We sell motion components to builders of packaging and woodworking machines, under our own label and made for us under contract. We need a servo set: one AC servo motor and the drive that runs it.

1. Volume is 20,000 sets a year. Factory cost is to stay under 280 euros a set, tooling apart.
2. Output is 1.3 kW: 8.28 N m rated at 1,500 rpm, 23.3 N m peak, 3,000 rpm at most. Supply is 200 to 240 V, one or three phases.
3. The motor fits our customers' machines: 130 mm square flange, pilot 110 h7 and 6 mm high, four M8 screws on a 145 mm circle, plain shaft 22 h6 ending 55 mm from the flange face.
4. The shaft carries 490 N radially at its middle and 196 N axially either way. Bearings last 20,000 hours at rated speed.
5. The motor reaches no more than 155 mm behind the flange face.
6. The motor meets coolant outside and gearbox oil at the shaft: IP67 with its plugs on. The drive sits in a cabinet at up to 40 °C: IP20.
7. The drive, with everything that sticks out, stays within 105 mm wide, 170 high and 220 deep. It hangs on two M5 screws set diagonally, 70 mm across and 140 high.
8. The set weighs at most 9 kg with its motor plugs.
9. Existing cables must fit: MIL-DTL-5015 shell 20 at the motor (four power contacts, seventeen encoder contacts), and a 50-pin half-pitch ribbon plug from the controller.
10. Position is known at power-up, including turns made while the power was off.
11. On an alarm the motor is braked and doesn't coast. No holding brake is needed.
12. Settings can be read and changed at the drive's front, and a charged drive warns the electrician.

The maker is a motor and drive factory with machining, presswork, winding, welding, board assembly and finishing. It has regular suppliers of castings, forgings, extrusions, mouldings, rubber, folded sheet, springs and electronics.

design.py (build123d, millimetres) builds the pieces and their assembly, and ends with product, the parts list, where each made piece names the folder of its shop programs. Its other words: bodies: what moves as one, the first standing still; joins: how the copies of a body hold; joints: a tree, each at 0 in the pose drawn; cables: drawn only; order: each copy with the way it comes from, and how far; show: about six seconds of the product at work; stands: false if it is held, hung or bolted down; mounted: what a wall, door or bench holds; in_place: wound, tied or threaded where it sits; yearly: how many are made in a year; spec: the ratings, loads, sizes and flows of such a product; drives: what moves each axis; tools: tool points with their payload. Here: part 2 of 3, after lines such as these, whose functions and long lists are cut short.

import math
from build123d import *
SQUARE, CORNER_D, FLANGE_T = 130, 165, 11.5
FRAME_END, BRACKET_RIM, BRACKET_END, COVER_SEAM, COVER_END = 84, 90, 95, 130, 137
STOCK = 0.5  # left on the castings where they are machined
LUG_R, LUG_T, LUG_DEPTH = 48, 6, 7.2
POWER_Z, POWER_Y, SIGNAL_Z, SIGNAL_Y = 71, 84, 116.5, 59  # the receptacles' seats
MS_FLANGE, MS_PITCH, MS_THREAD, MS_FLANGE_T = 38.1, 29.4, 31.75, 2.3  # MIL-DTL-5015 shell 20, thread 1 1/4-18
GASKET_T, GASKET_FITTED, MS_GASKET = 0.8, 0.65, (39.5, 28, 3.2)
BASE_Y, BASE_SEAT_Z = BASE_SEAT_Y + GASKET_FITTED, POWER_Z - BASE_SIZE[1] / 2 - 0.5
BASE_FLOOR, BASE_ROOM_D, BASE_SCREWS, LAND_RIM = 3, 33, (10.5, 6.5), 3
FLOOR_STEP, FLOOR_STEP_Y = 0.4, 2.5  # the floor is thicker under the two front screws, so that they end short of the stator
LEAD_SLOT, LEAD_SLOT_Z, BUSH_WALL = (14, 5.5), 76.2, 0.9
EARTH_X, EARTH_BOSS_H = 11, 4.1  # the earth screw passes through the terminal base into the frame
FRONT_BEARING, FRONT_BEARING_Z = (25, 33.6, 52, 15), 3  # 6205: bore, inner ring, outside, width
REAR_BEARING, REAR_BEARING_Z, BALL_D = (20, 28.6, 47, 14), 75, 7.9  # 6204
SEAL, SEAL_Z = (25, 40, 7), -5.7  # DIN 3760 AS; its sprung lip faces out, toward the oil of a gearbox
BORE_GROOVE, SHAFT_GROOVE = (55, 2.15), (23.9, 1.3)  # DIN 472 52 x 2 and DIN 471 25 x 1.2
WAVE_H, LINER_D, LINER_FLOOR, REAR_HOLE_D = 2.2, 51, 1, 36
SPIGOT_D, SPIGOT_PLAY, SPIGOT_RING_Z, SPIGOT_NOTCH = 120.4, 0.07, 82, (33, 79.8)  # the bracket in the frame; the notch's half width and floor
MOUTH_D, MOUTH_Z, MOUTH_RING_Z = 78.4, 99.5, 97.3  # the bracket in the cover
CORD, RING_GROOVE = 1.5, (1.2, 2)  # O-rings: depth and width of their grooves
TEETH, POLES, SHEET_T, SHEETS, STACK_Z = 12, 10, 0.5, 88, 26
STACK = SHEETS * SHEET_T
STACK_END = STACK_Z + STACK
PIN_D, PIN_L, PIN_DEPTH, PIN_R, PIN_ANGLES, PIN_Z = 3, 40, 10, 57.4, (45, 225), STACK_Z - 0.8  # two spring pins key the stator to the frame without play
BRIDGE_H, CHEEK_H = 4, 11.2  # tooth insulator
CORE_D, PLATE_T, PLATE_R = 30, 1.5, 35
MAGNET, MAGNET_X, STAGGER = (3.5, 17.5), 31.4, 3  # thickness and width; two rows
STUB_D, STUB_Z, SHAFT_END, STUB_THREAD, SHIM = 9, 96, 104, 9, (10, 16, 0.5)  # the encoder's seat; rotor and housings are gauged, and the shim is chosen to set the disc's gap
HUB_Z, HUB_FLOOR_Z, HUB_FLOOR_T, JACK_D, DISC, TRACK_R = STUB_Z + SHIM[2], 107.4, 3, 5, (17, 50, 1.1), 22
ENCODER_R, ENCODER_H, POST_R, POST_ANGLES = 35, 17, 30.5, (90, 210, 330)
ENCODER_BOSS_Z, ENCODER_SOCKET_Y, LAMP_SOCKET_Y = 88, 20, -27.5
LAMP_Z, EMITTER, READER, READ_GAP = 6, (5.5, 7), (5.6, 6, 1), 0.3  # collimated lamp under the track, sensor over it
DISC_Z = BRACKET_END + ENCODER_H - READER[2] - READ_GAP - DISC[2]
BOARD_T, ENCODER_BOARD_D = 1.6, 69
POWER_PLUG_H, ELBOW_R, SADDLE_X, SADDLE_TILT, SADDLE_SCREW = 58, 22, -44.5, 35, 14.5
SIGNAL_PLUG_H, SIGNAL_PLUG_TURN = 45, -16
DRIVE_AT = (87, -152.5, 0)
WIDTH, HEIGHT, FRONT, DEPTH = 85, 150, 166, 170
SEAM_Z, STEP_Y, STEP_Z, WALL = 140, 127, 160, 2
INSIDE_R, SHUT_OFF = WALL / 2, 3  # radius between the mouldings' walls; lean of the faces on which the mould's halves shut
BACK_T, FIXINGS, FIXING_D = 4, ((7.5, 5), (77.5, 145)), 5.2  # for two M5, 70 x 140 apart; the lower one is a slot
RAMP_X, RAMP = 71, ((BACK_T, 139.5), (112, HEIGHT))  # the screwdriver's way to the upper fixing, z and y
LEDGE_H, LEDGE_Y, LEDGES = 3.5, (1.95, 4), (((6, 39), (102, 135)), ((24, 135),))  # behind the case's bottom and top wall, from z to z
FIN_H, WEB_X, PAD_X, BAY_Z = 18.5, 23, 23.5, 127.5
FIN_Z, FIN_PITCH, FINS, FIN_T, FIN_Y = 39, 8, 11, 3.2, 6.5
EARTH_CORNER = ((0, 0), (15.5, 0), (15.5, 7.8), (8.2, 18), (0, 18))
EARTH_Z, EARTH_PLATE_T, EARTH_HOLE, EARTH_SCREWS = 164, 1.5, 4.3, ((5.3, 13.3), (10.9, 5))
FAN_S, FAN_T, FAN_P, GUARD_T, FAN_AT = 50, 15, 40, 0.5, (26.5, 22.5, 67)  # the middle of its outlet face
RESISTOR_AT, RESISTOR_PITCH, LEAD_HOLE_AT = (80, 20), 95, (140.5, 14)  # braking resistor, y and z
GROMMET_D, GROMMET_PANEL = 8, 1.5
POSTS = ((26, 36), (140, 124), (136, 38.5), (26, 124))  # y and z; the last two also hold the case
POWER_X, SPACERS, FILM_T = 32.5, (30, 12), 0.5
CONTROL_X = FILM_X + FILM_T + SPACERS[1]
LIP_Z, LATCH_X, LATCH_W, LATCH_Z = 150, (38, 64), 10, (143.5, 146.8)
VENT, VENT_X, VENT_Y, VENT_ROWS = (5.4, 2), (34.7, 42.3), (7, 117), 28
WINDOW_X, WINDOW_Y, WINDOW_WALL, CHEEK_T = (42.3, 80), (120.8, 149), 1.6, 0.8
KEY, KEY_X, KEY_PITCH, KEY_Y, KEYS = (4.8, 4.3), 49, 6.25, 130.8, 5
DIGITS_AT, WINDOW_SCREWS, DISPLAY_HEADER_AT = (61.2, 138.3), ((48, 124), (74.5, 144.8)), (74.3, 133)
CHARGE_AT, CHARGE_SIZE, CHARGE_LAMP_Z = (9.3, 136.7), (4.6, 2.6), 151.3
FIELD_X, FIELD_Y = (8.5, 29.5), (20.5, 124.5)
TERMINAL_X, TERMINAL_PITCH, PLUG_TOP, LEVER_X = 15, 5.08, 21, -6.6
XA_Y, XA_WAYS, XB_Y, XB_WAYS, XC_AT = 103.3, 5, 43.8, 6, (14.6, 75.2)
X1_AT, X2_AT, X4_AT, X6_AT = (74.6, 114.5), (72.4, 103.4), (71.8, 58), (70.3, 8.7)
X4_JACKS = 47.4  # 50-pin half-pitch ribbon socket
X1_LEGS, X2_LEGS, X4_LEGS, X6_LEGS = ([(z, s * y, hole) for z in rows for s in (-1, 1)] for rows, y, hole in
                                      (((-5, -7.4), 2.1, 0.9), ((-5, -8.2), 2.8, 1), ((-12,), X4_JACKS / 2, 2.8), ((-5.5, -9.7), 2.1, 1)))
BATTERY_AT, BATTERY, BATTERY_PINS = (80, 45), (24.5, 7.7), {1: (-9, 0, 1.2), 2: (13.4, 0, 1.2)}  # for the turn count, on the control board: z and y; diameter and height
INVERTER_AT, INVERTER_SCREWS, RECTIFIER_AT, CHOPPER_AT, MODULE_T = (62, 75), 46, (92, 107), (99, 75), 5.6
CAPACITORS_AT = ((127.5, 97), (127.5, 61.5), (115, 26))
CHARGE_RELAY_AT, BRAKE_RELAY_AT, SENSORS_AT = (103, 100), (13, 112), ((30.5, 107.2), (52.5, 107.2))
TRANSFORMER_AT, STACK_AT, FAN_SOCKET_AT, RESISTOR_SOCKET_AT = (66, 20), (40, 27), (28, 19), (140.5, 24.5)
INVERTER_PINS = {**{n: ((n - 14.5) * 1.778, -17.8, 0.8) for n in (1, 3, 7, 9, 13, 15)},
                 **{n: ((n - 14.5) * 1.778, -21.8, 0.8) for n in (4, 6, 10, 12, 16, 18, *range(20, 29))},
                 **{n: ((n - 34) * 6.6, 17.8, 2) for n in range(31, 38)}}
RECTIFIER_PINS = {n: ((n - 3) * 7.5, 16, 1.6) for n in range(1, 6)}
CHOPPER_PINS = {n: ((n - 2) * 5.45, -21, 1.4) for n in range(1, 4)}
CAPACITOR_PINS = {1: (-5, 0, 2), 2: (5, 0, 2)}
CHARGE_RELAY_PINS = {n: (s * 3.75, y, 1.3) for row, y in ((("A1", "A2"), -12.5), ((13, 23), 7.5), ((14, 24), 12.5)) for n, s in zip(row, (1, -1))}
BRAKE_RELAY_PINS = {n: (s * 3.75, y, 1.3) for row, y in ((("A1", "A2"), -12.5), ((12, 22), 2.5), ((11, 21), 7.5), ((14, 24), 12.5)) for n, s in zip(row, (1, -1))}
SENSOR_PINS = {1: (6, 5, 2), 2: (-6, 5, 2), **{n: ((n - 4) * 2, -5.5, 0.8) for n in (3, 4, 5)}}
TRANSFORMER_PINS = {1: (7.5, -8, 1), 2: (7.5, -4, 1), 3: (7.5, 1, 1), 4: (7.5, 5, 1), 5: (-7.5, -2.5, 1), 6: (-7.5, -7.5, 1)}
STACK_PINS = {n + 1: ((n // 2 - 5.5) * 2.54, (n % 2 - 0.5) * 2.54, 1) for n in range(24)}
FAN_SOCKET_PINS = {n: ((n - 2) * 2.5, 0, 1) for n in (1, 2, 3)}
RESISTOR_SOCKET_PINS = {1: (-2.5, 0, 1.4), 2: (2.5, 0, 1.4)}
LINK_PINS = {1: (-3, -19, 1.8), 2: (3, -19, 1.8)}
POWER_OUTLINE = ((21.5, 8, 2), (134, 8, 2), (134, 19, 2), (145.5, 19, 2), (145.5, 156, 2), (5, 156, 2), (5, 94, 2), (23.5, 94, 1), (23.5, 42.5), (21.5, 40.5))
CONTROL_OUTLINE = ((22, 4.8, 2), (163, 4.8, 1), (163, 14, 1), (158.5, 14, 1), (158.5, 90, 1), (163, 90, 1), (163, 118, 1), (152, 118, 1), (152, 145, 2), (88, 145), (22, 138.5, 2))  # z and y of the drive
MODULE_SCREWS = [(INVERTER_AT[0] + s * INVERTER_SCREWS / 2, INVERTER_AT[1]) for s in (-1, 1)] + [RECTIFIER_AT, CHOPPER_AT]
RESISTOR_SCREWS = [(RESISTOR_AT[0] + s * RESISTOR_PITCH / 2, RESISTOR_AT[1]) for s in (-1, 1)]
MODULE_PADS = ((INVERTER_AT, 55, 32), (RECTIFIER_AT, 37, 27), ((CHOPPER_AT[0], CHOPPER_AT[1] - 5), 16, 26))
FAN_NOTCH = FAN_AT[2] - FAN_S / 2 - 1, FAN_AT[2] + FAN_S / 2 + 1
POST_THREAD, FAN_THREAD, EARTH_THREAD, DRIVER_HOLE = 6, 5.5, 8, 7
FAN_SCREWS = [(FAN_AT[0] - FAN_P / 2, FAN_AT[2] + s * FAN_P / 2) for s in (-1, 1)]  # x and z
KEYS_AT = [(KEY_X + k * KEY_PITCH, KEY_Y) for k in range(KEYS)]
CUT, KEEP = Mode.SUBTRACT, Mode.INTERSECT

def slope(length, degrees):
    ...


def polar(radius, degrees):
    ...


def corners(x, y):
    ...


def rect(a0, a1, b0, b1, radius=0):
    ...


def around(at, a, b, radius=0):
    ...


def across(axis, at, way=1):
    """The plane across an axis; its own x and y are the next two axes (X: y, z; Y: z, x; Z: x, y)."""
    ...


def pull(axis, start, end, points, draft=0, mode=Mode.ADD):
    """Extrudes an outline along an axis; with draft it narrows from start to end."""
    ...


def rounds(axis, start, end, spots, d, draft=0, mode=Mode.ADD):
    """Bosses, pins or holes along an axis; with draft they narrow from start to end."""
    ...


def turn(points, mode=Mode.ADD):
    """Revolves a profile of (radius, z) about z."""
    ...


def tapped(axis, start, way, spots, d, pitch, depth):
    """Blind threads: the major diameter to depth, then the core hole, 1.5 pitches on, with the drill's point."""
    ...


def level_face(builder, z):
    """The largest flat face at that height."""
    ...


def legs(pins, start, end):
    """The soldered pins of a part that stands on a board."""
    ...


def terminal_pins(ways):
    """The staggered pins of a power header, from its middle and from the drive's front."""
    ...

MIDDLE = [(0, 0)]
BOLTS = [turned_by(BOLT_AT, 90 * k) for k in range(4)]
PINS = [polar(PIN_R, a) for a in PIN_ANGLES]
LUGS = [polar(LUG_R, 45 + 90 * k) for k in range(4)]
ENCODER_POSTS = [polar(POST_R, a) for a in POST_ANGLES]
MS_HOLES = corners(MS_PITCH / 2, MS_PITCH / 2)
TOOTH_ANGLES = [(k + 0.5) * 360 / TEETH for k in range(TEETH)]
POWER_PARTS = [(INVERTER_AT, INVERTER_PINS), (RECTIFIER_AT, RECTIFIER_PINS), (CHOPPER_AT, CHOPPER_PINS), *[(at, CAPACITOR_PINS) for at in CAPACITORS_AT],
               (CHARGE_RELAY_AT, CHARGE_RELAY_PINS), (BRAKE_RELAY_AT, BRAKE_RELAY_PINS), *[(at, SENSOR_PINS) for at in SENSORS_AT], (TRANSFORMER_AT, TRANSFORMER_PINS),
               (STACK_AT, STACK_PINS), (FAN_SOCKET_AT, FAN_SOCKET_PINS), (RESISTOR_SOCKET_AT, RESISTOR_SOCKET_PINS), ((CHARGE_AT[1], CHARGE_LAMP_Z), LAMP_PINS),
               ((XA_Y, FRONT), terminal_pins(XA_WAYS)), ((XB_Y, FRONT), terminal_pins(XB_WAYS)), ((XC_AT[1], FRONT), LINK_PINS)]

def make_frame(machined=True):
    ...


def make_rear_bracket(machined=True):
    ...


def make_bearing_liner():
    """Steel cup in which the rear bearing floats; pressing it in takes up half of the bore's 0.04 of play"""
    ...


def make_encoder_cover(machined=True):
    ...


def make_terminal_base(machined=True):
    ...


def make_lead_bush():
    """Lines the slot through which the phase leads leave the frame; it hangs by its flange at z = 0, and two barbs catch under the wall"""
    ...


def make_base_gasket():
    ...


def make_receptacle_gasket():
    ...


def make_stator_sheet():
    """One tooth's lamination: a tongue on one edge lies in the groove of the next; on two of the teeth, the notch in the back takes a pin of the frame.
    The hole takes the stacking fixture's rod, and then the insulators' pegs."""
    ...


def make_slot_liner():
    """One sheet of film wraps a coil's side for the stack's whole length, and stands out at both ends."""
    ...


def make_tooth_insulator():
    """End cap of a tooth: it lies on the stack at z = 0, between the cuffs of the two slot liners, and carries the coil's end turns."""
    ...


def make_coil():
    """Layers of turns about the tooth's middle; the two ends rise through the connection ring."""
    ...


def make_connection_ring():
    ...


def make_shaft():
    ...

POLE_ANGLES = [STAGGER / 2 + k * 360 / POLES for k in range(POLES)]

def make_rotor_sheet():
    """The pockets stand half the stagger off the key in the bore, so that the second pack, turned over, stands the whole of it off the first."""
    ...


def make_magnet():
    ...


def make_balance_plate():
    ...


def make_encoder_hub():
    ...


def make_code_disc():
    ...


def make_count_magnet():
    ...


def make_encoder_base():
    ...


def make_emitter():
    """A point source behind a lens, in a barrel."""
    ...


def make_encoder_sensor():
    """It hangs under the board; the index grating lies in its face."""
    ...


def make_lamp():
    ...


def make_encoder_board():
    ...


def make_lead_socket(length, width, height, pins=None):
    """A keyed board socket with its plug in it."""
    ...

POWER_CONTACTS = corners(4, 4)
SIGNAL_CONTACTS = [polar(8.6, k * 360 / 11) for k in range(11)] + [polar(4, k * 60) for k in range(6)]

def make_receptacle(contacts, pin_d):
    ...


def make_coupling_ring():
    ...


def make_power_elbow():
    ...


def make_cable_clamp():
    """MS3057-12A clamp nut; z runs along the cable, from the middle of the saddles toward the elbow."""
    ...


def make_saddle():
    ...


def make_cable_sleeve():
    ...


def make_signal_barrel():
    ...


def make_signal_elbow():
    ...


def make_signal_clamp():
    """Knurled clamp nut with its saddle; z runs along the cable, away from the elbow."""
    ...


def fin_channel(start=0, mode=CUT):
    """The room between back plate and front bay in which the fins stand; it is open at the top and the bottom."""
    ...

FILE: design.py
def make_chassis(machined=True):
    """Back plate, finned heat sink, front bay and earth post in one casting, drawn from the die along x."""
    with BuildPart() as chassis:
        pull("X", 0, WEB_X, rect(0, EARTH_CORNER[-1][1], 0, EARTH_Z + 0.7), 0.55)
        pull("Z", 130, DEPTH, [(-1, -1), (EARTH_CORNER[1][0], -1), *EARTH_CORNER[2:4], (-1, EARTH_CORNER[-1][1])], mode=KEEP)  # earth post
        pull("X", 0, WEB_X, rect(0, HEIGHT, 0, SEAM_Z - 0.2), 0.55)
        pull("X", 0, WIDTH, rect(0, HEIGHT, -1.2, BACK_T), 0.55)
        fin_channel()
        pull("X", WEB_X, 2.5, rect(LEDGE_Y[1] + 0.2, HEIGHT - LEDGE_Y[1] - 0.2, BAY_Z + 2.2, EARTH_Z - 6, 1.6), 2.1, CUT)  # bay for the terminals
        pull("X", WEB_X, FIN_H, rect(-5, FAN_AT[1] + 0.6, *FAN_NOTCH, 1.5), 4.5, CUT)  # notch for the fan
        for z in (FIN_Z + k * FIN_PITCH for k in range(FINS)):
            pull("X", FIN_H, 0, rect(FAN_AT[1] + 1 if FAN_NOTCH[0] - 2 < z < FAN_NOTCH[1] + 2 else FIN_Y, HEIGHT - 1, z - FIN_T / 2, z + FIN_T / 2), 2.2)
        for x, z in FAN_SCREWS:
            pull("X", FIN_H + 1, x - 4, rect(FAN_AT[1] - 0.9, FAN_AT[1] + 11, z - 3.6, z + 3.6, 1.5), 2.2)
        for pad in MODULE_PADS:
            pull("X", WEB_X - 1, PAD_X + STOCK, around(*pad, 3), 10)  # seats of the power modules
        rounds("X", WEB_X - 1, POWER_X, POSTS, 7.8, 2)
        for y, spans in zip((LEDGE_Y, [HEIGHT - y for y in LEDGE_Y[::-1]]), LEDGES):
            for span in spans:
                pull("X", WEB_X, WEB_X + LEDGE_H, rect(*y, *span, 0.6), 2)
        rounds("X", WEB_X, FIN_H + GROMMET_PANEL, [LEAD_HOLE_AT], GROMMET_D + 6.5, 6, CUT)  # seat of the grommet
        rounds("X", FIN_H + GROMMET_PANEL, FIN_H, [LEAD_HOLE_AT], GROMMET_D + 0.25, 5, CUT)
        if machined:
            pull("Z", -5, 0, rect(-1, WIDTH + 1, -1, HEIGHT + 1), mode=CUT)
            pull("Z", EARTH_Z, DEPTH, rect(-1, 20, -1, 20), mode=CUT)
            pull("X", PAD_X, PAD_X + 1, rect(33, 112, 50, 122), mode=CUT)
            pull("Y", 0, FAN_AT[1], rect(*FAN_NOTCH, 0, WEB_X), mode=CUT)
            rounds("Z", 0, BACK_T, FIXINGS, FIXING_D, mode=CUT)
            pull("Z", 0, BACK_T, around((FIXINGS[0][0], 0), FIXING_D, 2 * FIXINGS[0][1]), mode=CUT)  # the drive is set down on its lower screw
            tapped("Z", EARTH_Z, -1, EARTH_SCREWS, 4, 0.7, EARTH_THREAD)
            rounds("X", FIN_H, PAD_X, MODULE_SCREWS + RESISTOR_SCREWS, 3, mode=CUT)
            tapped("X", POWER_X, -1, POSTS, 3, 0.5, POST_THREAD)
            tapped("Y", FAN_AT[1], 1, [(z, x) for x, z in FAN_SCREWS], 3, 0.5, FAN_THREAD)
    return chassis.part


def make_earth_plate():
    with BuildPart() as plate:
        pull("Z", 0, EARTH_PLATE_T, [(*p, 1) for p in EARTH_CORNER])
        rounds("Z", 0, EARTH_PLATE_T, EARTH_SCREWS, EARTH_HOLE, mode=CUT)
    return plate.part


def case_room(mode=CUT, floor=WIDTH - WALL):
    """The inside of the side case, open toward the chassis; it narrows where the lip begins."""
    side = [(1.55, -40), (1.55, SEAM_Z - 4, 3 * INSIDE_R), (3.5, SEAM_Z - 1.5), (3.5, DEPTH + 30)]
    pull("X", 0, floor, side + [(HEIGHT - y, *rest) for y, *rest in side[::-1]], 0.52, mode)


def ramp(inset=0):
    """y and z of the channel in the case's upper edge; inset goes into the case."""
    (z0, y0), (z1, y1) = RAMP
    rise = (y1 - y0) / (z1 - z0)
    return [(y0 - 5 * rise - inset, z0 - 5), (y1 + 30 * rise - inset, z1 + 30), (y1 + 30 * rise - inset, z0 - 5)]


def make_side_case():
    """Right wall, top and bottom, drawn from the mould along x; slides form the top and the bottom"""
    back, edge = BACK_T + 0.1, WEB_X + 0.3
    with BuildPart() as case:
        pull("Z", back, SEAM_Z, [(edge, 0), (WIDTH, 0, 1.5), (WIDTH, HEIGHT, 1.5), (edge, HEIGHT)])
        pull("Z", SEAM_Z, LIP_Z, [(edge + 1, 2.35), (WIDTH - 2.3, 2.35, 1.5), (WIDTH - 2.3, HEIGHT - 2.35, 1.5), (edge + 1, HEIGHT - 2.35)])  # lip inside the front cover
        for floor, span in ((WIDTH - WALL, (0, SEAM_Z - WALL)), (WIDTH - 3.8, (SEAM_Z - 10, DEPTH)), (RAMP_X - WALL, (0, SEAM_Z - 10))):  # the room behind the right wall, the lip and the ramp
            with BuildPart(mode=CUT) as room:
                case_room(Mode.ADD, floor)
                pull("Z", *span, rect(0, WIDTH, 0, HEIGHT), mode=KEEP)
                if floor > RAMP_X:
                    pull("X", WIDTH - WALL, -1, ramp(WALL), 0.6, CUT)
                fillet(room.faces().sort_by(Axis.X)[-1].edges(), INSIDE_R)
        for x in LATCH_X:
            for y, out in ((2.35, -1), (HEIGHT - 2.35, 1)):
                pull("X", x - LATCH_W / 2 + 0.5, x + LATCH_W / 2 - 0.5, [(y, LATCH_Z[0] + 0.25), (y + out, LATCH_Z[0] + 0.25), (y + out, LATCH_Z[0] + 0.7), (y, LATCH_Z[1] - 0.25)])
        pull("X", WIDTH + 1, RAMP_X, ramp(), 0.6, CUT)
        rounds("X", WIDTH - 1, CONTROL_X + BOARD_T, POSTS[2:], 10.6, 1)  # wells for the case screws
        rounds("X", WIDTH, CONTROL_X + 2 * BOARD_T, POSTS[2:], 7.4, 1, CUT)
        rounds("X", CONTROL_X, WIDTH, POSTS[2:], 3.4, mode=CUT)
        for y in (X6_AT[1], X4_AT[1]):
            pull("X", WIDTH - WALL, CONTROL_X + BOARD_T, rect(y - 0.65, y + 0.65, SEAM_Z - 12, SEAM_Z - 1), 0.6)  # ribs behind the sockets
            pull("X", WIDTH - 3.8, CONTROL_X + BOARD_T, rect(y - 0.62, y + 0.62, SEAM_Z - 2, LIP_Z - 0.5), 0.6)
        with Locations(*[(0, 0, z) for z in range(27, 134, 5)]):
            for x in (28, 54):
                pull("Y", -1, 3, rect(-1.2, 1.2, x, x + 23), mode=CUT)
                pull("Y", HEIGHT - 3, HEIGHT + 1, rect(-1.2, 1.2, x, min(x + 23, RAMP_X - 2 * WALL)), mode=CUT)
        with Locations(*[(0, y, 0) for y in range(15, 130, 5)]):
            pull("X", WIDTH - 3, WIDTH + 1, rect(-1, 1, 9, 28), mode=CUT)
        pull("X", WIDTH - 0.3, WIDTH, rect(40, 120, 50, 112, 2), mode=CUT)  # field for the rating plate
    return case.part


def cover_body(inset, start, mode):
    """The front cover's outside, or with inset its inside: stepped back along the top, and under the display."""
    side = inset + slope(start - SEAM_Z, 0.8)
    body = BuildPart(mode=Mode.PRIVATE)
    with body:
        pull("Z", start, FRONT - inset, rect(side, WIDTH - side, side, HEIGHT - side, 1.5 if inset else 1.8), 0.8)
        left, right, low = WINDOW_X[0] - 0.4 - inset, WINDOW_X[1] + 0.4 + inset, WINDOW_Y[0] - 0.4 - inset
        shelf = [(right, low), (right, STEP_Y - inset), (WIDTH + 5, STEP_Y - inset)] if not inset else [(WIDTH + 5, low)]
        pull("Z", FRONT - inset, STEP_Z - inset, [(-5, STEP_Y - inset), (left, STEP_Y - inset, 0.75 * inset), (left, low, inset), *shelf, (WIDTH + 5, HEIGHT + 5), (-5, HEIGHT + 5)], 1.5, CUT)
        pull("Z", FRONT - inset, FRONT - 5 - 0.8 * inset, rect(64 - 0.8 * inset, 79.3 + 0.8 * inset, 30.7 - 0.8 * inset, 85.3 + 0.8 * inset), 1.5, CUT)  # recess of X4
        if inset:
            rim = [edge for edge in level_face(body, STEP_Z - inset).edges() if min(edge.center().X, WIDTH - edge.center().X, HEIGHT - edge.center().Y) < 2 * inset]
            fillet(level_face(body, FRONT - inset).outer_wire().edges() + rim, INSIDE_R)
            fillet(level_face(body, FRONT - inset).inner_wires()[0].edges(), 0.6)
            pull("Z", STEP_Z - inset - INSIDE_R - 0.2, STEP_Z - inset, rect(WINDOW_X[0] - 0.3, WINDOW_X[1] + 0.3, STEP_Y, HEIGHT - inset - 0.3), 1)  # seat of the display board
    add(body.part, mode=mode)


def post_room(mode):
    """The corner of the front cover in which the earth post stands; the core forms it, so it widens toward the rim"""
    pull("Z", FRONT, SEAM_Z, [(-3, -3), (16.3, -3), (16.3, 8.3), (8.8, 18.7), (-3, 18.7)], -SHUT_OFF, mode)


def make_front_cover():
    rows = [VENT_Y[0] + k * (VENT_Y[1] - VENT_Y[0]) / (VENT_ROWS - 1) for k in range(VENT_ROWS)]
    inner = FRONT - WALL - INSIDE_R
    with BuildPart() as cover:
        cover_body(0, SEAM_Z, Mode.ADD)
        cover_body(WALL, SEAM_Z - 1, CUT)
        post_room(CUT)
        pull("Z", FRONT - 0.3, FRONT, rect(*FIELD_X, *FIELD_Y), mode=CUT)  # field of the terminals
        pull("Z", FRONT - 0.15, FRONT, rect(FIELD_X[1] - 0.8, FIELD_X[1], -1, FIELD_Y[0]), mode=CUT)  # its edge runs on to the bottom as a seam
        pull("Z", FRONT - 0.3, FRONT, rect(67.3, 76.3, 86.5, 96.6), mode=CUT)  # blank X3
        pull("Z", FRONT - 0.5, FRONT, rect(64, 80, 15.6, 29.2, 2), mode=CUT)  # blank X5
        pull("Z", FRONT - 0.8, FRONT, around(X6_AT, 20, 6.2), mode=CUT)  # room for the latches of X6
        with Locations(*[(x, y) for x in VENT_X for y in rows]):
            pull("Z", inner, FRONT, around((0, 0), *VENT), mode=CUT)
        for y, ways in ((XA_Y, XA_WAYS), (XB_Y, XB_WAYS)):
            pull("Z", inner, FRONT, around((TERMINAL_X, y), 10.8, ways * TERMINAL_PITCH + 11), mode=CUT)
        for opening in (around(XC_AT, 11.4, 11), rect(19, 24.5, XC_AT[1] - 2.2, XC_AT[1] + 2.2), rect(71.4, 77, 108, 118.7), rect(67.3, 77, 96.6, 108.6), around(X6_AT, 13.6, 9)):
            pull("Z", inner, FRONT, opening, mode=CUT)
        pull("Z", FRONT - 7, FRONT - 4.9, around(X4_AT, 10.4, 53.4), mode=CUT)
        pull("Z", STEP_Z - WALL, STEP_Z, around(CHARGE_AT, *(size + 0.2 for size in CHARGE_SIZE)), mode=CUT)
        pull("Z", STEP_Z - WALL, STEP_Z, rect(45, 77.5, 126.6, 142.5), mode=CUT)  # for the digits and keys
        rounds("Z", STEP_Z - WALL, STEP_Z, WINDOW_SCREWS, 2.4, mode=CUT)
        for x in LATCH_X:
            for y in (-1, HEIGHT - 3):
                pull("Y", y, y + 4, rect(*LATCH_Z, x - LATCH_W / 2, x + LATCH_W / 2), mode=CUT)  # windows for the case's latches
    return cover.part


def make_display_window():
    under = DEPTH - WINDOW_WALL
    with BuildPart() as window:
        pull("Z", STEP_Z, DEPTH, rect(*WINDOW_X, *WINDOW_Y, 1.4), 1)
        pull("Z", STEP_Z, DEPTH - 3, rect(WINDOW_X[0] - CHEEK_T, WINDOW_X[1] + CHEEK_T, STEP_Y + 0.6, WINDOW_Y[1] - 2, 0.6), 1)  # cheeks
        with BuildPart(mode=CUT) as room:
            pull("Z", STEP_Z, under, rect(WINDOW_X[0] + WINDOW_WALL, WINDOW_X[1] - WINDOW_WALL, WINDOW_Y[0] + WINDOW_WALL, WINDOW_Y[1] - WINDOW_WALL, 1.2), 1)
            fillet(level_face(room, under).edges(), WINDOW_WALL / 2)
        pull("Z", DEPTH - 0.25, DEPTH, rect(WINDOW_X[0] + 2.2, WINDOW_X[1] - 2.2, WINDOW_Y[0] + 2, WINDOW_Y[1] - 2, 0.5), mode=CUT)  # the polished pane
        for x, y in WINDOW_SCREWS:
            pull("Z", under + 0.1, STEP_Z, around((x, y + math.copysign(0.4, y - KEY_Y)), 4.6, 5.4, 1.2), 0.6)
        rounds("Z", STEP_Z, STEP_Z + 7, WINDOW_SCREWS, 1.8, 0.5, CUT)
        for at in KEYS_AT:
            pull("Z", under, DEPTH, around(at, KEY[0] + 0.3, KEY[1] + 0.3, 0.5), mode=CUT)
    return window.part


def make_key_strip():
    under, board = DEPTH - WINDOW_WALL, STEP_Z - WALL
    with BuildPart() as strip:
        pull("Z", under - 1, under, rect(45.4, 77.4, 126.8, 133.8, 1))
        for at in KEYS_AT:
            pull("Z", under, DEPTH + 1, around(at, *KEY, 0.5))
        rounds("Z", under - 1, board + 2.3, KEYS_AT, 3.8, 2)  # plungers, 0.2 over the switches
        rounds("Z", under - 1, board, [(KEY_X + k * KEY_PITCH, 128) for k in (0.5, 3.5)], 2.2, 1.5)  # feet on the board
    return strip.part


def make_light_guide():
    """Carries the charge lamp's light from the power board round a mirror face to the front"""
    left, right, low = CHARGE_AT[0] - CHARGE_SIZE[0] / 2, CHARGE_AT[0] + CHARGE_SIZE[0] / 2, CHARGE_LAMP_Z - CHARGE_SIZE[0] / 2
    high, inner, end = low + CHARGE_SIZE[0], STEP_Z - WALL, POWER_X - 6
    with BuildPart() as guide:
        pull("Y", -CHARGE_SIZE[1] / 2, CHARGE_SIZE[1] / 2, [(STEP_Z, left), (inner, left), (inner, left - 1), (inner - 1.2, left - 1), (inner - 1.2, left), (high, left), (low, right), (low, end), (high, end),
                                                              (high, right, 0.5), (inner - 1.2, right), (inner - 1.2, right + 1), (inner, right + 1), (inner, right), (STEP_Z, right)])
    return guide.part


# ---- Boards of the drive
def make_power_board():
    with BuildPart() as board:
        pull("Z", 0, BOARD_T, POWER_OUTLINE)
        rounds("Z", 0, BOARD_T, POSTS, 3.2, mode=CUT)
        rounds("Z", 0, BOARD_T, MODULE_SCREWS, DRIVER_HOLE, mode=CUT)  # a driver reaches the modules' screws
        holes = [(x + a, y + b, d) for (x, y), pins in POWER_PARTS for a, b, d in pins.values()]
        for d in {hole[2] for hole in holes}:
            rounds("Z", 0, BOARD_T, [hole[:2] for hole in holes if hole[2] == d], d, mode=CUT)
    return board.part


def make_control_board():
    with BuildPart() as board:
        pull("Z", 0, BOARD_T, CONTROL_OUTLINE)
        rounds("Z", 0, BOARD_T, [(z, y) for y, z in POSTS], 3.2, mode=CUT)
        for at, feet in ((X1_AT, X1_LEGS), (X2_AT, X2_LEGS), (X4_AT, X4_LEGS), (X6_AT, X6_LEGS)):
            rounds("Z", 0, BOARD_T, [(FRONT + z, at[1] + y) for z, y, _ in feet], feet[0][2], mode=CUT)
        rounds("Z", 0, BOARD_T, [(BATTERY_AT[0] + x, BATTERY_AT[1] + y) for x, y, _ in BATTERY_PINS.values()], BATTERY_PINS[1][2], mode=CUT)
    return board.part


DISPLAY_OUTLINE = rect(WINDOW_X[0], WINDOW_X[1], WINDOW_Y[0], HEIGHT - 2.5, 1)


def make_display_board():
    with BuildPart() as board:
        pull("Z", 0, BOARD_T, DISPLAY_OUTLINE)
        rounds("Z", 0, BOARD_T, WINDOW_SCREWS, 2.4, mode=CUT)
    return board.part


FILM_OUTLINE, FILM_SLOT, FILM_HOLE = rect(20, 145.5, 20.5, 142, 3), around(STACK_AT, 32, 6.4, 1), 3.4


def make_insulating_sheet():
    with BuildPart() as film:
        pull("Z", 0, FILM_T, FILM_OUTLINE)
        pull("Z", 0, FILM_T, FILM_SLOT, mode=CUT)
        rounds("Z", 0, FILM_T, POSTS, FILM_HOLE, mode=CUT)
    return film.part


# ---- Bought parts on the boards
def make_power_module(body, screws, pins):
    """A moulded package that lies on the heat sink at z = 0; its leads are bent up through the board."""
    with BuildPart() as module:
        pull("Z", 0, MODULE_T, body)
        rounds("Z", 0, MODULE_T, screws, 3.3, mode=CUT)
        for x, y, hole in pins.values():
            pull("Z", 3, 3.6, rect(x - hole / 2, x + hole / 2, *sorted((math.copysign(12, y), y + math.copysign(hole / 2, y)))))
        legs(pins, 3.3, POWER_X + BOARD_T + 1 - PAD_X)
    return module.part


def make_bus_capacitor():
    with BuildPart() as capacitor:
        turn([(0, 0), (17.5, 0, 1), (17.5, 3), (16.7, 4), (17.5, 5), (17.5, 25, 1.5), (14, 25), (14, 24.7), (0, 24.7)])
        legs(CAPACITOR_PINS, 0, -BOARD_T - 1.5)
    return capacitor.part


def make_potted_part(length, width, height, pins):
    with BuildPart() as part:
        pull("Z", 0, height, around((0, 0), length, width, 0.8))
        legs(pins, 0, -BOARD_T - 1)
    return part.part


def make_transformer():
    with BuildPart() as transformer:
        for side in (-1, 1):
            pull("Z", 0, 4, around((side * 7.5, 0), 5, 20))  # pin rails of the bobbin
        pull("Z", 4, 10, around((0, 0), 20, 20))  # ferrite core
        pull("X", -6, 6, rect(-7, 7, 0.8, 13.5, 3))  # windings
        legs(TRANSFORMER_PINS, 0, -BOARD_T - 1)
    return transformer.part


def make_stacking_header():
    reach = CONTROL_X - POWER_X - BOARD_T
    with BuildPart() as header:
        for z in (0, reach - 10):
            pull("Z", z, z + 2.5, around((0, 0), 30.5, 5))
        rounds("Z", -BOARD_T - 1, reach - 2, [p[:2] for p in STACK_PINS.values()], 0.7)
    return header.part


def make_stacking_socket():
    with BuildPart() as socket:
        pull("Z", 0, 7.4, around((0, 0), 5, 30.9))
        rounds("Z", 1, 7.4, [(y, x) for x, y, _ in STACK_PINS.values()], 0.7, mode=CUT)
    return socket.part


def make_count_battery():
    """A coin cell with two welded tabs: one under it, the other over its top and down its side"""
    r, high = BATTERY[0] / 2, BATTERY[1]
    with BuildPart() as battery:
        turn([(0, 0), (r, 0, 0.6), (r, high, 0.6), (0, high)])
        pull("Z", high - 0.1, high + 0.2, rect(4, r + 1.3, -1.5, 1.5))
        pull("Z", 0, high + 0.2, rect(r + 1, r + 1.3, -1.5, 1.5))
        legs(BATTERY_PINS, 0.5, -BOARD_T - 1)
    return battery.part


DISPLAY_PINS = [(0, 2 * k) for k in range(-3, 4)]


def make_display_header():
    with BuildPart() as header:
        pull("Z", -2, 0, around((0, 0), 2, 14))
        rounds("Z", -6, 0, DISPLAY_PINS, 0.5)
    return header.part


def make_display_socket():
    with BuildPart() as socket:
        pull("Z", -8.5, -2.1, rect(-1.3, CONTROL_X - DISPLAY_HEADER_AT[0], -7.3, 7.3))
        rounds("Z", -7, -2.1, DISPLAY_PINS, 0.5, mode=CUT)
    return socket.part


def make_digits():
    with BuildPart() as digits:
        pull("Z", 0, 9, around((0, 0), 30, 7.6))
        with GridLocations(4.9, 0, 6, 1):
            for y in (-2.7, 0, 2.7):
                pull("Z", 8.8, 9, around((0, y), 2.2, 0.5), mode=CUT)
            for at in corners(1.5, 1.35):
                pull("Z", 8.8, 9, around(at, 0.5, 2), mode=CUT)
    return digits.part


def make_braking_resistor():
    with BuildPart() as resistor:
        pull("Y", -42, 42, [(0, -11), (11, -11, 1.5), (11, 11, 1.5), (0, 11)])
        pull("Z", 0, 1.5, around((0, 0), 22, RESISTOR_PITCH + 9, 2))
        rounds("Z", 0, 1.5, [(0, s * RESISTOR_PITCH / 2) for s in (-1, 1)], 3.4, mode=CUT)
    return resistor.part


# ---- Connectors on the front: origin in the middle of the mouth, on the front face
def header_pedestal(x, length, pins):
    """Raises a header from the power board, and carries its pins there."""
    pull("X", 0, POWER_X - x, rect(-length / 2, length / 2, -24, -13))
    for y, z, hole in pins.values():
        rounds("X", 0, POWER_X + BOARD_T + 1 - x, [(y, z)], hole - 0.2)


def coding(ways, play=0):
    """A rib on one side of a plug's nose, and its groove: a plug goes in one way round, and into its own header only"""
    return around((4, (-1) ** ways * TERMINAL_PITCH), 1.2 + 2 * play, 1.4 + 2 * play)


def make_terminal_header(ways):
    length = ways * TERMINAL_PITCH + 10.6
    with BuildPart() as header:
        pull("Z", -24, 1, around((0, 0), 10.4, length))
        header_pedestal(TERMINAL_X, ways * TERMINAL_PITCH, terminal_pins(ways))
        pull("Z", -11, 1, around((0, 0), 8, length - 2.4), mode=CUT)
        pull("Z", -11, 1, coding(ways, 0.1), mode=CUT)
        pull("Z", -7, -4, around((0, 0), 4, length), mode=CUT)  # windows for the plug's latches
        for y, _, _ in terminal_pins(ways).values():
            pull("Z", -11, -2, around((0, y), 2.8, 0.8))
    return header.part


def make_terminal_plug(ways):
    length, places = ways * TERMINAL_PITCH + 0.6, [p[0] for p in terminal_pins(ways).values()]
    end = length / 2 + 3.7
    with BuildPart() as plug:
        pull("Z", 3, PLUG_TOP, rect(-9.9, 4.1, -length / 2, length / 2, 0.8))
        pull("Z", -11, 3, around((0, 0), 7.9, length))
        pull("Z", -11, 1, coding(ways))
        for s in (-1, 1):
            latch = [(0, -11), (end - 0.6, -11), (end, -8), (end + 0.6, -4.6), (end + 0.6, -4.05), (end, -4.05), (end, 9), (end + 0.6, 11), (end + 0.6, 13), (end - 1.4, 13), (end - 1.2, -9), (0, -9)]
            pull("X", -1.7, 1.7, [(s * y, z) for y, z in [*latch[:2], (end, -6.8), *latch[3:]]])
            pull("Z", 13, 14.2, [(x, s * y) for x, y in ((-0.9, end - 1.4), (0.9, end - 1.4), (1.9, end + 1.2), (-1.9, end + 1.2))])  # flared finger tab
            for x in (-3.3, 3.3):
                pull("Z", 1.2, 10, around((x, s * (length / 2 + 1.2)), 1.2, 3.2))  # guards beside the latch
        for y in places:
            pull("Z", PLUG_TOP, PLUG_TOP - 9, around((-0.7, y), 5.4, 4.2, 1.4), 3, CUT)  # wire entry
            pull("Z", PLUG_TOP - 9, PLUG_TOP, around((LEVER_X, y), 3.2, 3.2), mode=CUT)  # the lever opens the spring here
            pull("Z", -11, -1, around((0, y), 2.8, 0.8), mode=CUT)
    return plug.part


def make_spring_lever():
    with BuildPart() as lever:
        rounds("Z", -9, 1, MIDDLE, 3.22)
        pull("Y", -2.1, 2.1, [(0.3, 2), (8, 1.2, 3), (11, -3.5, 4), (11, -14.5, 0.6), (8.6, -14.5, 0.6), (8, -5, 3), (4.5, -2, 2), (0.3, -2)])
        for x in (-13.4, -12, -10.6):
            rounds("Y", -2.1, 2.1, [(11, x)], 0.8)
    return lever.part


def make_link_header():
    with BuildPart() as header:
        pull("Z", -24, 1.5, around((0, 0), 10.8, 10.4, 0.5))
        header_pedestal(XC_AT[0], 10, LINK_PINS)
        pull("Z", -4, -1, rect(5, 7, -1.7, 1.7))  # catch for a plug's latch
        for at in corners(2.2, 2.2):
            pull("Z", -8, 1.5, around(at, 3.8, 3.8, 0.9), mode=CUT)
        rounds("Z", -8, -2, corners(2.2, 2.2), 1.1)
    return header.part


def shell_legs(x, feet):
    rounds("X", CONTROL_X - x - 0.3, CONTROL_X + BOARD_T + 0.8 - x, [(y, z) for z, y, _ in feet], feet[0][2] - 0.2)


def socket_shell(mouth, x, top, depth, feet):
    """A drawn shell that lies on the control board, with its mouth open to depth."""
    wide, high = (max(p[k] for p in mouth) for k in (0, 1))
    pull("Z", top - depth - 3, top, mouth)
    pull("Z", top - depth - 3, -3.5, rect(0, CONTROL_X - x, -0.7 * high, 0.7 * high))
    shell_legs(x, feet)
    pull("Z", top - depth, top, [(a * (1 - 0.4 / wide), b * (1 - 0.4 / high)) for a, b in mouth], mode=CUT)


def make_usb_socket():
    """USB mini-B"""
    with BuildPart() as socket:
        socket_shell([(2, -3.4), (2, 3.4), (0.6, 3.4), (0, 3.85), (-2, 3.85), (-2, -3.85), (0, -3.85), (0.6, -3.4)], X1_AT[0], -0.2, 6, X1_LEGS)
        pull("Z", -7, -0.9, around((-0.4, 0), 1.2, 5))
    return socket.part


def make_serial_socket():
    with BuildPart() as socket:
        socket_shell([(3.6, -3), (3.6, 3), (2, 4.6), (-2, 4.6), (-3.6, 3), (-3.6, -3), (-2, -4.6), (2, -4.6)], X2_AT[0], -0.3, 7, X2_LEGS)
        pull("Z", -8, -1.3, around((0, 0), 2, 5.4))
    return socket.part


def make_encoder_port():
    """IEEE 1394 six-pin shell"""
    with BuildPart() as socket:
        socket_shell([(6.2, -1.6), (6.2, 1.6), (4, 3.6), (-6.2, 3.6), (-6.2, -3.6), (4, -3.6)], X6_AT[0], 0, 9, X6_LEGS)
        pull("Z", -10, -1.5, around((-0.5, 0), 7, 1.8))
    return socket.part


def ribbon_mouth(inset):
    return [(3.5 - inset, 17 - inset, 1.5), (-3.5 + inset, 18.5 - inset, 1.5), (-3.5 + inset, inset - 18.5, 1.5), (3.5 - inset, inset - 17, 1.5)]


def insert_flange(mode):
    pull("Z", -9, -6, around((0, 0), 7, 37, 1), mode=mode)  # it lies behind the shell's front


def make_control_socket():
    jacks = [(0, s * X4_JACKS / 2) for s in (-1, 1)]
    with BuildPart() as socket:
        pull("Z", -17, -5, around((0, 0), 2 * (CONTROL_X - X4_AT[0]), 52.6))
        pull("Z", -5, 0, ribbon_mouth(0))
        pull("Z", -6, 0, ribbon_mouth(0.6), mode=CUT)
        insert_flange(CUT)
        for x, y in jacks:
            pull("Z", -5, -2.5, around((x, y - math.copysign(3.2, y)), 7.5, 1))  # latch blocks
            pull("Z", -6.5, -5, around((x + 3.2, y), 0.6, 4.2), mode=CUT)  # seams of the flange
        rounds("Z", -11, -5, jacks, 2.6, mode=CUT)
        shell_legs(X4_AT[0], X4_LEGS)  # board locks
    return socket.part


def make_control_insert():
    with BuildPart() as insert:
        pull("Z", -6, -0.4, ribbon_mouth(0.6))
        insert_flange(Mode.ADD)
        pull("Z", -4.5, 0, around((0, 0), 2.2, 32.6), mode=CUT)
        with GridLocations(2.4, 1.27, 2, 25):
            pull("Z", -4.5, 0, around((0, 0), 1, 0.6), mode=CUT)
    return insert.part


# ---- Standard parts
def make_cap_screw(d, length):
    """ISO 4762"""
    head, key = {4: (7, 3), 5: (8.5, 4)}[d]
    with BuildPart() as screw:
        turn([(0, -length), (0.38 * d, -length), (d / 2, 0.12 * d - length), (d / 2, 0), (head / 2, 0), (head / 2, 0.9 * d), (head / 2 - 0.08 * d, d), (0, d)])
        pull("Z", 0.45 * d, d, [polar(key / math.sqrt(3), 60 * k) for k in range(6)], mode=CUT)
    return screw.part


def make_pan_screw(d, length):
    """ISO 7045, or the tapping screw of that shape"""
    head, high = {2.2: (4.2, 1.8), 3: (5.6, 2.4), 4: (8, 3.1)}[d]
    with BuildPart() as screw:
        turn([(0, -length), (0.38 * d, -length), (d / 2, 0.12 * d - length), (d / 2, 0), (head / 2, 0), (head / 2, high, 0.55 * high), (0, high)])
        for size in ((d, 0.25 * d), (0.25 * d, d)):
            pull("Z", 0.4 * high, high, around((0, 0), *size), mode=CUT)
    return screw.part


def make_spacer(length):
    with BuildPart() as spacer:
        pull("Z", 0, length, [polar(5.5 / math.sqrt(3), 30 + 60 * k) for k in range(6)])
        rounds("Z", length - 6, length, MIDDLE, 3, mode=CUT)
        turn([(0, -6), (1.2, -6), (1.5, -5.7), (1.5, -0.75), (1.2, -0.75), (1.2, 0), (0, 0)])
    return spacer.part


def make_spring_pin():
    """ISO 8752, as fitted; its slot faces -y."""
    with BuildPart() as pin:
        turn([(PIN_D / 2 - 0.6, 0), (PIN_D / 2 - 0.3, 0), (PIN_D / 2, -0.6), (PIN_D / 2, 0.6 - PIN_L), (PIN_D / 2 - 0.3, -PIN_L), (PIN_D / 2 - 0.6, -PIN_L)])
        pull("Z", -PIN_L, 0, rect(-0.18, 0.18, -PIN_D, 0), mode=CUT)
    return pin.part


def make_lock_washer():
    """DIN 6798 A, M3, pressed flat"""
    with BuildPart() as washer:
        turn(rect(1.6, 3, 0, 0.4))
        with PolarLocations(3, 9):
            pull("Z", 0, 0.4, around((0, 0), 1.4, 0.3), mode=CUT)
    return washer.part


def make_shim():
    """DIN 988"""
    with BuildPart() as shim:
        turn(rect(SHIM[0] / 2, SHIM[1] / 2, 0, SHIM[2]))
    return shim.part


def make_grommet():
    with BuildPart() as grommet:
        turn([(2.5, 1.8, 0.4), (6, 1.8, 0.7), (6, 0, 0.7), (GROMMET_D / 2, 0), (GROMMET_D / 2, -GROMMET_PANEL), (4.7, -GROMMET_PANEL), (4.7, -GROMMET_PANEL - 0.6), (3.5, -GROMMET_PANEL - 2.6), (2.5, -GROMMET_PANEL - 2.6)])
    return grommet.part


def make_earth_lug():
    with BuildPart() as lug:
        pull("Z", 0, 0.8, rect(-2.8, 8, -2.8, 2.8, 2.7))
        rounds("X", 4, 9, [(0, 1.7)], 3.4)
        rounds("Z", 0, 0.8, MIDDLE, 3.2, mode=CUT)
    return lug.part


def make_inner_ring(bearing):
    bore, shoulder, outside, width = bearing
    with BuildPart() as ring:
        turn([(bore / 2, 0, 1), (shoulder / 2, 0), (shoulder / 2, width), (bore / 2, width, 1)])
        with Locations((0, 0, width / 2)):
            Torus((bore + outside) / 4, BALL_D / 2 + 0.02, mode=CUT)
    return ring.part


def make_outer_ring(bearing):
    bore, shoulder, outside, width = bearing
    land, lip = outside / 2 - 4, shoulder / 2 + 0.2
    with BuildPart() as ring:
        turn([(lip, 0.3), (land, 0.3), (land, 0), (outside / 2, 0, 1), (outside / 2, width, 1), (land, width), (land, width - 0.3), (lip, width - 0.3),
              (lip, width - 1.3), (land, width - 1.3), (land, 1.3), (lip, 1.3)])
        with Locations((0, 0, width / 2)):
            Torus((bore + outside) / 4, BALL_D / 2)
    return ring.part


def make_o_ring(bore):
    with BuildPart() as ring:
        Torus((bore + CORD) / 2, CORD / 2)
    return ring.part


def make_shaft_seal():
    r, h, w = SEAL[0] / 2, (SEAL[1] - SEAL[0]) / 2, SEAL[2]
    case = [(0.93, 0), (1, 0.1), (1, 0.9), (0.93, 1), (0.76, 1), (0.72, 0.95), (0.72, 0.28)]
    lips = [(0.3, 0.28), (0.25, 0.42), (0.3, 0.56), (0.4, 0.62), (0.4, 0.72), (0.3, 0.76), (0.36, 0.8), (0.36, 0.88), (0.3, 0.95), (0.23, 0.95), (0, 0.72), (0.205, 0.28), (0.21, 0.18), (0, 0.1), (0, 0.04), (0.22, 0)]
    with BuildPart() as seal:
        turn([(r + a * h, b * w) for a, b in case] + [(r + a * w, b * w) for a, b in lips])
    return seal.part


def make_wave_washer():
    thick, turns = 0.6, range(0, 360, 10)
    inner, outer = (Edge.make_spline([(*polar(r, a), (WAVE_H - thick) / 2 * (1 + math.cos(math.radians(3 * a)))) for a in turns], periodic=True) for r in (19.6, 23.3))
    with BuildPart() as washer:
        extrude(Face.make_surface_from_curves(inner, outer), amount=thick, dir=(0, 0, 1))
    return washer.part

def make_bore_circlip():
    outer = BORE_GROOVE[0] / 2
    with BuildPart() as ring:
        with BuildSketch():
            Circle(outer)
            with Locations((0, -0.9)):
                Circle(outer - 3.8, mode=CUT)
            with Locations((0, -outer)):
                Rectangle(18, 14.4)
                Rectangle(7.6, 16, mode=CUT)
            Circle(outer, mode=KEEP)
            with Locations((-6.3, -22.8), (6.3, -22.8)):
                Circle(1.25, mode=CUT)
        extrude(amount=2)
    return ring.part


def make_shaft_circlip():
    inner = SHAFT_GROOVE[0] / 2
    with BuildPart() as ring:
        with BuildSketch():
            with Locations((0, 0.6)):
                Circle(inner + 2.4)
            with Locations((0, -inner)):
                Rectangle(12.2, 10)
                Rectangle(4.2, 12, mode=CUT)
            Circle(inner + 4.4, mode=KEEP)
            Circle(inner, mode=CUT)
            with Locations((-4.1, -13.7), (4.1, -13.7)):
                Circle(1, mode=CUT)
        extrude(amount=1.2)
    return ring.part


def make_fan_frame():
    with BuildPart() as frame:
        pull("Z", 0, FAN_T, around((0, 0), FAN_S, FAN_S, 4.2))
        rounds("Z", 0, FAN_T, MIDDLE, 47.2, mode=CUT)
        rounds("Z", 0, FAN_T, corners(FAN_P / 2, FAN_P / 2), 4.3, mode=CUT)
        rounds("Z", 0, 2.2, MIDDLE, 25)
        with PolarLocations(18, 3, -90):
            pull("Z", 0, 2.2, around((0, 0), 13, 3.8))
    return frame.part


def make_fan_guard():
    with BuildPart() as guard:
        pull("Z", 0, GUARD_T, around((0, 0), FAN_S, FAN_S, 4.2))
        for r in (8, 12, 16, 20):
            turn(rect(r, r + 3.2, 0, GUARD_T), CUT)
        with PolarLocations(15.6, 4, 45):
            pull("Z", 0, GUARD_T, around((0, 0), 17, 1.5))
        rounds("Z", 0, GUARD_T, corners(FAN_P / 2, FAN_P / 2), 3.4, mode=CUT)
    return guard.part


def make_fan_rotor():
    low, high, tip = 2.6, FAN_T - 0.5, 22.9
    with BuildPart() as blade:
        for r, lean in ((11.9, 54), (tip + 2, 38)):
            half = 0.47 * (high - low - 0.8) / math.sin(math.radians(lean))
            with BuildSketch(Plane((r, 0, (low + high) / 2), (0, *polar(1, lean)), (1, 0, 0))):
                with BuildLine():
                    ThreePointArc((-half, 0), (0, half * 0.14 + 0.8), (half, 0))
                    ThreePointArc((half, 0), (0, half * 0.14), (-half, 0))
                make_face()
        loft()
        rounds("Z", low, high, MIDDLE, 2 * tip, mode=KEEP)
    with BuildPart() as rotor:
        turn([(0, low), (12.5, low), (12.5, high, 1), (0, high)])
        with PolarLocations(0, 7):
            add(blade.part)
    return rotor.part


# ---- Where things stand
MOTOR = Location((0, 0, SQUARE / 2), (90, 0, 0))
DRIVE = Location(DRIVE_AT)
POWER_SEAT, SIGNAL_SEAT = (Location((0, -z, SQUARE / 2 + y + GASKET_FITTED)) for z, y in ((POWER_Z, POWER_Y), (SIGNAL_Z, SIGNAL_Y)))
BASE = Location((0, -POWER_Z, SQUARE / 2 + BASE_Y))
SQUEEZED = Pos(0, 0, -(GASKET_T + GASKET_FITTED) / 2)
CLAMP = POWER_SEAT * Plane((SADDLE_X, 0, POWER_PLUG_H), (0, *polar(1, 90 - SADDLE_TILT)), (1, 0, 0)).location
SIGNAL_PLUG = SIGNAL_SEAT * Rot(0, 0, SIGNAL_PLUG_TURN)
FAN = DRIVE * Plane(FAN_AT, (1, 0, 0), (0, -1, 0)).location
RESISTOR = DRIVE * Plane((FIN_H, *RESISTOR_AT), (0, 0, 1), (-1, 0, 0)).location
CONTROL = DRIVE * Plane((CONTROL_X + BOARD_T, 0, 0), (0, 0, 1), (-1, 0, 0)).location
POWER_TOP, RING_Z, ENCODER_BOARD_Z, DISPLAY_Z = POWER_X + BOARD_T, STACK_END + CHEEK_H, BRACKET_END + ENCODER_H, STEP_Z - WALL
LEVERS = [(XA_Y + (XA_WAYS - 1) * TERMINAL_PITCH / 2, 38), (XB_Y - (XB_WAYS - 1) * TERMINAL_PITCH / 2, 10)]  # where each sticks, and its turn


def on_axis(z, angle=0, at=(0, 0)):
    return MOTOR * Location((*at, z), (0, 0, angle))


def beside_web(x, at=(0, 0)):
    """A place in the drive, parallel to its side, with z toward the right."""
    return DRIVE * across("X", x).location * Pos(*at)


def on_front(at, z=FRONT):
    return DRIVE * Pos(*at, z)


if __name__ == "__main__":
    stator_sheet, insulator, coil, rotor_sheet, magnet = make_stator_sheet(), make_tooth_insulator(), make_coil(), make_rotor_sheet(), make_magnet()
    plate, gasket, ring, saddle, lever, slot_liner = make_balance_plate(), make_receptacle_gasket(), make_coupling_ring(), make_saddle(), make_spring_lever(), make_slot_liner()
    capacitor, sensor, spring_pin = make_bus_capacitor(), make_potted_part(21, 14, 16, SENSOR_PINS), make_spring_pin()
    long_spacer, short_spacer = (make_spacer(length) for length in SPACERS)
    m3 = {length: make_pan_screw(3, length) for length in (6, 8, 10, 20, 25)}
    bolt, cover_screw, saddle_screw, earth_screw, window_screw = make_cap_screw(5, 16), make_cap_screw(4, 12), make_pan_screw(4, 22), make_pan_screw(4, 8), make_pan_screw(2.2, 9.5)
    assembly = Compound(children=[
        MOTOR * make_frame(),  # Frame-1
        on_axis(FRONT_BEARING_Z) * make_outer_ring(FRONT_BEARING),  # Front bearing outer ring-1
        on_axis(FRONT_BEARING_Z) * make_inner_ring(FRONT_BEARING),  # Front bearing inner ring-1
        on_axis(FRONT_BEARING_Z + FRONT_BEARING[3]) * make_bore_circlip(),  # Bore circlip-1
        on_axis(FRONT_BEARING_Z - 1.2) * make_shaft_circlip(),  # Shaft circlip-1
        on_axis(SEAL_Z + SEAL[2]) * Rot(180, 0, 0) * make_shaft_seal(),  # Shaft seal-1
        *[on_axis(PIN_Z - PIN_DEPTH + PIN_L, a + 90, at) * spring_pin for a, at in zip(PIN_ANGLES, PINS)],  # Stator pin
        *[on_axis(STACK_Z + k * SHEET_T, a) * stator_sheet for a in TOOTH_ANGLES for k in range(SHEETS)],  # Stator sheet
        *[on_axis(z, a) * Rot(flip, 0, 0) * insulator for a in TOOTH_ANGLES for z, flip in ((STACK_Z, 180), (STACK_END, 0))],  # Tooth insulator
        *[on_axis(STACK_Z + STACK / 2, a) * Rot(flip, 0, 0) * slot_liner for a in TOOTH_ANGLES for flip in (0, 180)],  # Slot liner
        *[on_axis(STACK_Z + STACK / 2, a) * coil for a in TOOTH_ANGLES],  # Coil
        on_axis(RING_Z) * make_connection_ring(),  # Connection ring-1
        MOTOR * make_shaft(),  # Shaft-1
        *[on_axis(z) * plate for z in (STACK_Z - PLATE_T, STACK_END)],  # Balance plate
        *[on_axis(STACK_Z + (k + row) * SHEET_T) * Rot(0, 180 * row, 0) * rotor_sheet for k, row in ((k, 2 * k // SHEETS) for k in range(SHEETS))],  # Rotor sheet
        *[on_axis(STACK_Z + row * STACK / 2, a - row * STAGGER) * Pos(MAGNET_X, 0) * magnet for row in (0, 1) for a in POLE_ANGLES],  # Magnet
        on_axis(REAR_BEARING_Z) * make_outer_ring(REAR_BEARING),  # Rear bearing outer ring-1
        on_axis(REAR_BEARING_Z) * make_inner_ring(REAR_BEARING),  # Rear bearing inner ring-1
        on_axis(REAR_BEARING_Z + REAR_BEARING[3]) * make_wave_washer(),  # Wave washer-1
        on_axis(REAR_BEARING_Z) * make_bearing_liner(),  # Bearing liner-1
        MOTOR * make_rear_bracket(),  # Rear bracket-1
        on_axis(SPIGOT_RING_Z) * make_o_ring(SPIGOT_D - 2 * RING_GROOVE[0]),  # Frame O-ring-1
        on_axis(MOUTH_RING_Z) * make_o_ring(MOUTH_D - 2 * RING_GROOVE[0]),  # Cover O-ring-1
        *[on_axis(BRACKET_RIM, 0, at) * bolt for at in BOLTS],  # Bracket bolt
        on_axis(BRACKET_END) * make_encoder_base(),  # Encoder base-1
        on_axis(BRACKET_END + LAMP_Z, 90, (0, -TRACK_R)) * make_emitter(),  # Encoder lamp-1
        on_axis(STUB_Z) * make_shim(),  # Hub shim-1
        on_axis(HUB_Z) * make_encoder_hub(),  # Encoder hub-1
        on_axis(DISC_Z) * make_code_disc(),  # Code disc-1
        on_axis(DISC_Z) * make_count_magnet(),  # Turn count magnet-1
        on_axis(HUB_FLOOR_Z) * make_cap_screw(4, 10),  # Hub screw-1
        on_axis(ENCODER_BOARD_Z) * make_encoder_board(),  # Encoder board-1
        on_axis(ENCODER_BOARD_Z + BOARD_T, 0, (0, ENCODER_SOCKET_Y)) * make_lead_socket(13, 4.5, 6),  # Encoder lead socket-1
        on_axis(ENCODER_BOARD_Z + BOARD_T, 0, (0, LAMP_SOCKET_Y)) * make_lead_socket(5, 4, 5),  # Lamp socket-1
        on_axis(ENCODER_BOARD_Z, 0, (0, -TRACK_R)) * make_encoder_sensor(),  # Encoder sensor-1
        *[on_axis(ENCODER_BOARD_Z + BOARD_T, 0, at) * m3[25] for at in ENCODER_POSTS],  # Encoder screw
        MOTOR * make_encoder_cover(),  # Encoder cover-1
        *[on_axis(BRACKET_END + LUG_T, 0, at) * cover_screw for at in LUGS],  # Cover screw
        BASE * SQUEEZED * make_base_gasket(),  # Base gasket-1
        BASE * make_terminal_base(),  # Terminal base-1
        BASE * Pos(0, POWER_Z - LEAD_SLOT_Z, BASE_FLOOR) * make_lead_bush(),  # Lead bush-1
        *[BASE * Pos(x, y, BASE_FLOOR + FLOOR_STEP * (y > FLOOR_STEP_Y)) * m3[8] for x, y in corners(*BASE_SCREWS)],  # Base screw
        BASE * Location((EARTH_X, 0, EARTH_BOSS_H), (0, 0, 180)) * make_earth_lug(),  # Motor earth lug-1
        BASE * Pos(EARTH_X, 0, EARTH_BOSS_H + 0.8) * make_lock_washer(),  # Motor earth washer-1
        BASE * Pos(EARTH_X, 0, EARTH_BOSS_H + 1.2) * m3[10],  # Motor earth screw-1
        *[seat * SQUEEZED * gasket for seat in (POWER_SEAT, SIGNAL_SEAT)],  # Receptacle gasket
        POWER_SEAT * make_receptacle(POWER_CONTACTS, 2.4),  # Power receptacle-1
        SIGNAL_SEAT * make_receptacle(SIGNAL_CONTACTS, 1.6),  # Encoder receptacle-1
        *[seat * Pos(*at, MS_FLANGE_T) * m3[10] for seat in (POWER_SEAT, SIGNAL_SEAT) for at in MS_HOLES],  # Receptacle screw
        POWER_SEAT * ring,  # Power plug ring-1
        POWER_SEAT * make_power_elbow(),  # Power plug elbow-1
        CLAMP * make_cable_clamp(),  # Power plug clamp-1
        *[CLAMP * Rot(0, 0, a) * saddle for a in (0, 180)],  # Power plug saddle
        *[CLAMP * Rot(0, 0, a) * Location((SADDLE_SCREW, 7, 0), (-90, 0, 0)) * saddle_screw for a in (0, 180)],  # Power plug screw
        CLAMP * make_cable_sleeve(),  # Power plug sleeve-1
        SIGNAL_SEAT * ring,  # Encoder plug ring-1
        SIGNAL_SEAT * make_signal_barrel(),  # Encoder plug barrel-1
        SIGNAL_PLUG * make_signal_elbow(),  # Encoder plug elbow-1
        SIGNAL_PLUG * Plane((-31, 0, SIGNAL_PLUG_H), (0, 0, 1), (-1, 0, 0)).location * make_signal_clamp(),  # Encoder plug clamp-1
        DRIVE * make_chassis(),  # Chassis-1
        beside_web(FIN_H + GROMMET_PANEL, LEAD_HOLE_AT) * make_grommet(),  # Grommet-1
        RESISTOR * make_braking_resistor(),  # Braking resistor-1
        *[RESISTOR * Pos(0, s * RESISTOR_PITCH / 2, 1.5) * m3[6] for s in (-1, 1)],  # Resistor screw
        FAN * make_fan_frame(),  # Fan frame-1
        FAN * make_fan_rotor(),  # Fan rotor-1
        FAN * Pos(0, 0, FAN_T) * make_fan_guard(),  # Fan guard-1
        *[FAN * Pos(-FAN_P / 2, s * FAN_P / 2, FAN_T + GUARD_T) * m3[20] for s in (-1, 1)],  # Fan screw
        beside_web(POWER_X) * make_power_board(),  # Power board-1
        beside_web(PAD_X, INVERTER_AT) * make_power_module(around((0, 0), 52.5, 31, 1), [(s * INVERTER_SCREWS / 2, 0) for s in (-1, 1)], INVERTER_PINS),  # Inverter module-1
        beside_web(PAD_X, RECTIFIER_AT) * make_power_module(around((0, 0), 35, 25, 1), MIDDLE, RECTIFIER_PINS),  # Rectifier-1
        beside_web(PAD_X, CHOPPER_AT) * make_power_module(around((0, -5), 15.5, 24, 1), MIDDLE, CHOPPER_PINS),  # Braking transistor-1
        *[beside_web(PAD_X + MODULE_T, at) * m3[10] for at in MODULE_SCREWS],  # Module screw
        *[beside_web(POWER_TOP, at) * capacitor for at in CAPACITORS_AT],  # Bus capacitor
        beside_web(POWER_TOP, CHARGE_RELAY_AT) * make_potted_part(12.7, 29, 15.7, CHARGE_RELAY_PINS),  # Charge relay-1
        beside_web(POWER_TOP, BRAKE_RELAY_AT) * make_potted_part(12.7, 29, 15.7, BRAKE_RELAY_PINS),  # Brake relay-1
        *[beside_web(POWER_TOP, at) * sensor for at in SENSORS_AT],  # Current sensor
        beside_web(POWER_TOP, TRANSFORMER_AT) * make_transformer(),  # Supply transformer-1
        beside_web(POWER_TOP, STACK_AT) * make_stacking_header(),  # Stacking header-1
        beside_web(POWER_TOP, FAN_SOCKET_AT) * make_lead_socket(9.9, 5.8, 9, FAN_SOCKET_PINS),  # Fan socket-1
        beside_web(POWER_TOP, RESISTOR_SOCKET_AT) * make_lead_socket(8.6, 8, 14, RESISTOR_SOCKET_PINS),  # Resistor socket-1
        beside_web(POWER_X, (CHARGE_AT[1], CHARGE_LAMP_Z)) * Rot(180, 0, 0) * make_lamp(),  # Charge lamp-1
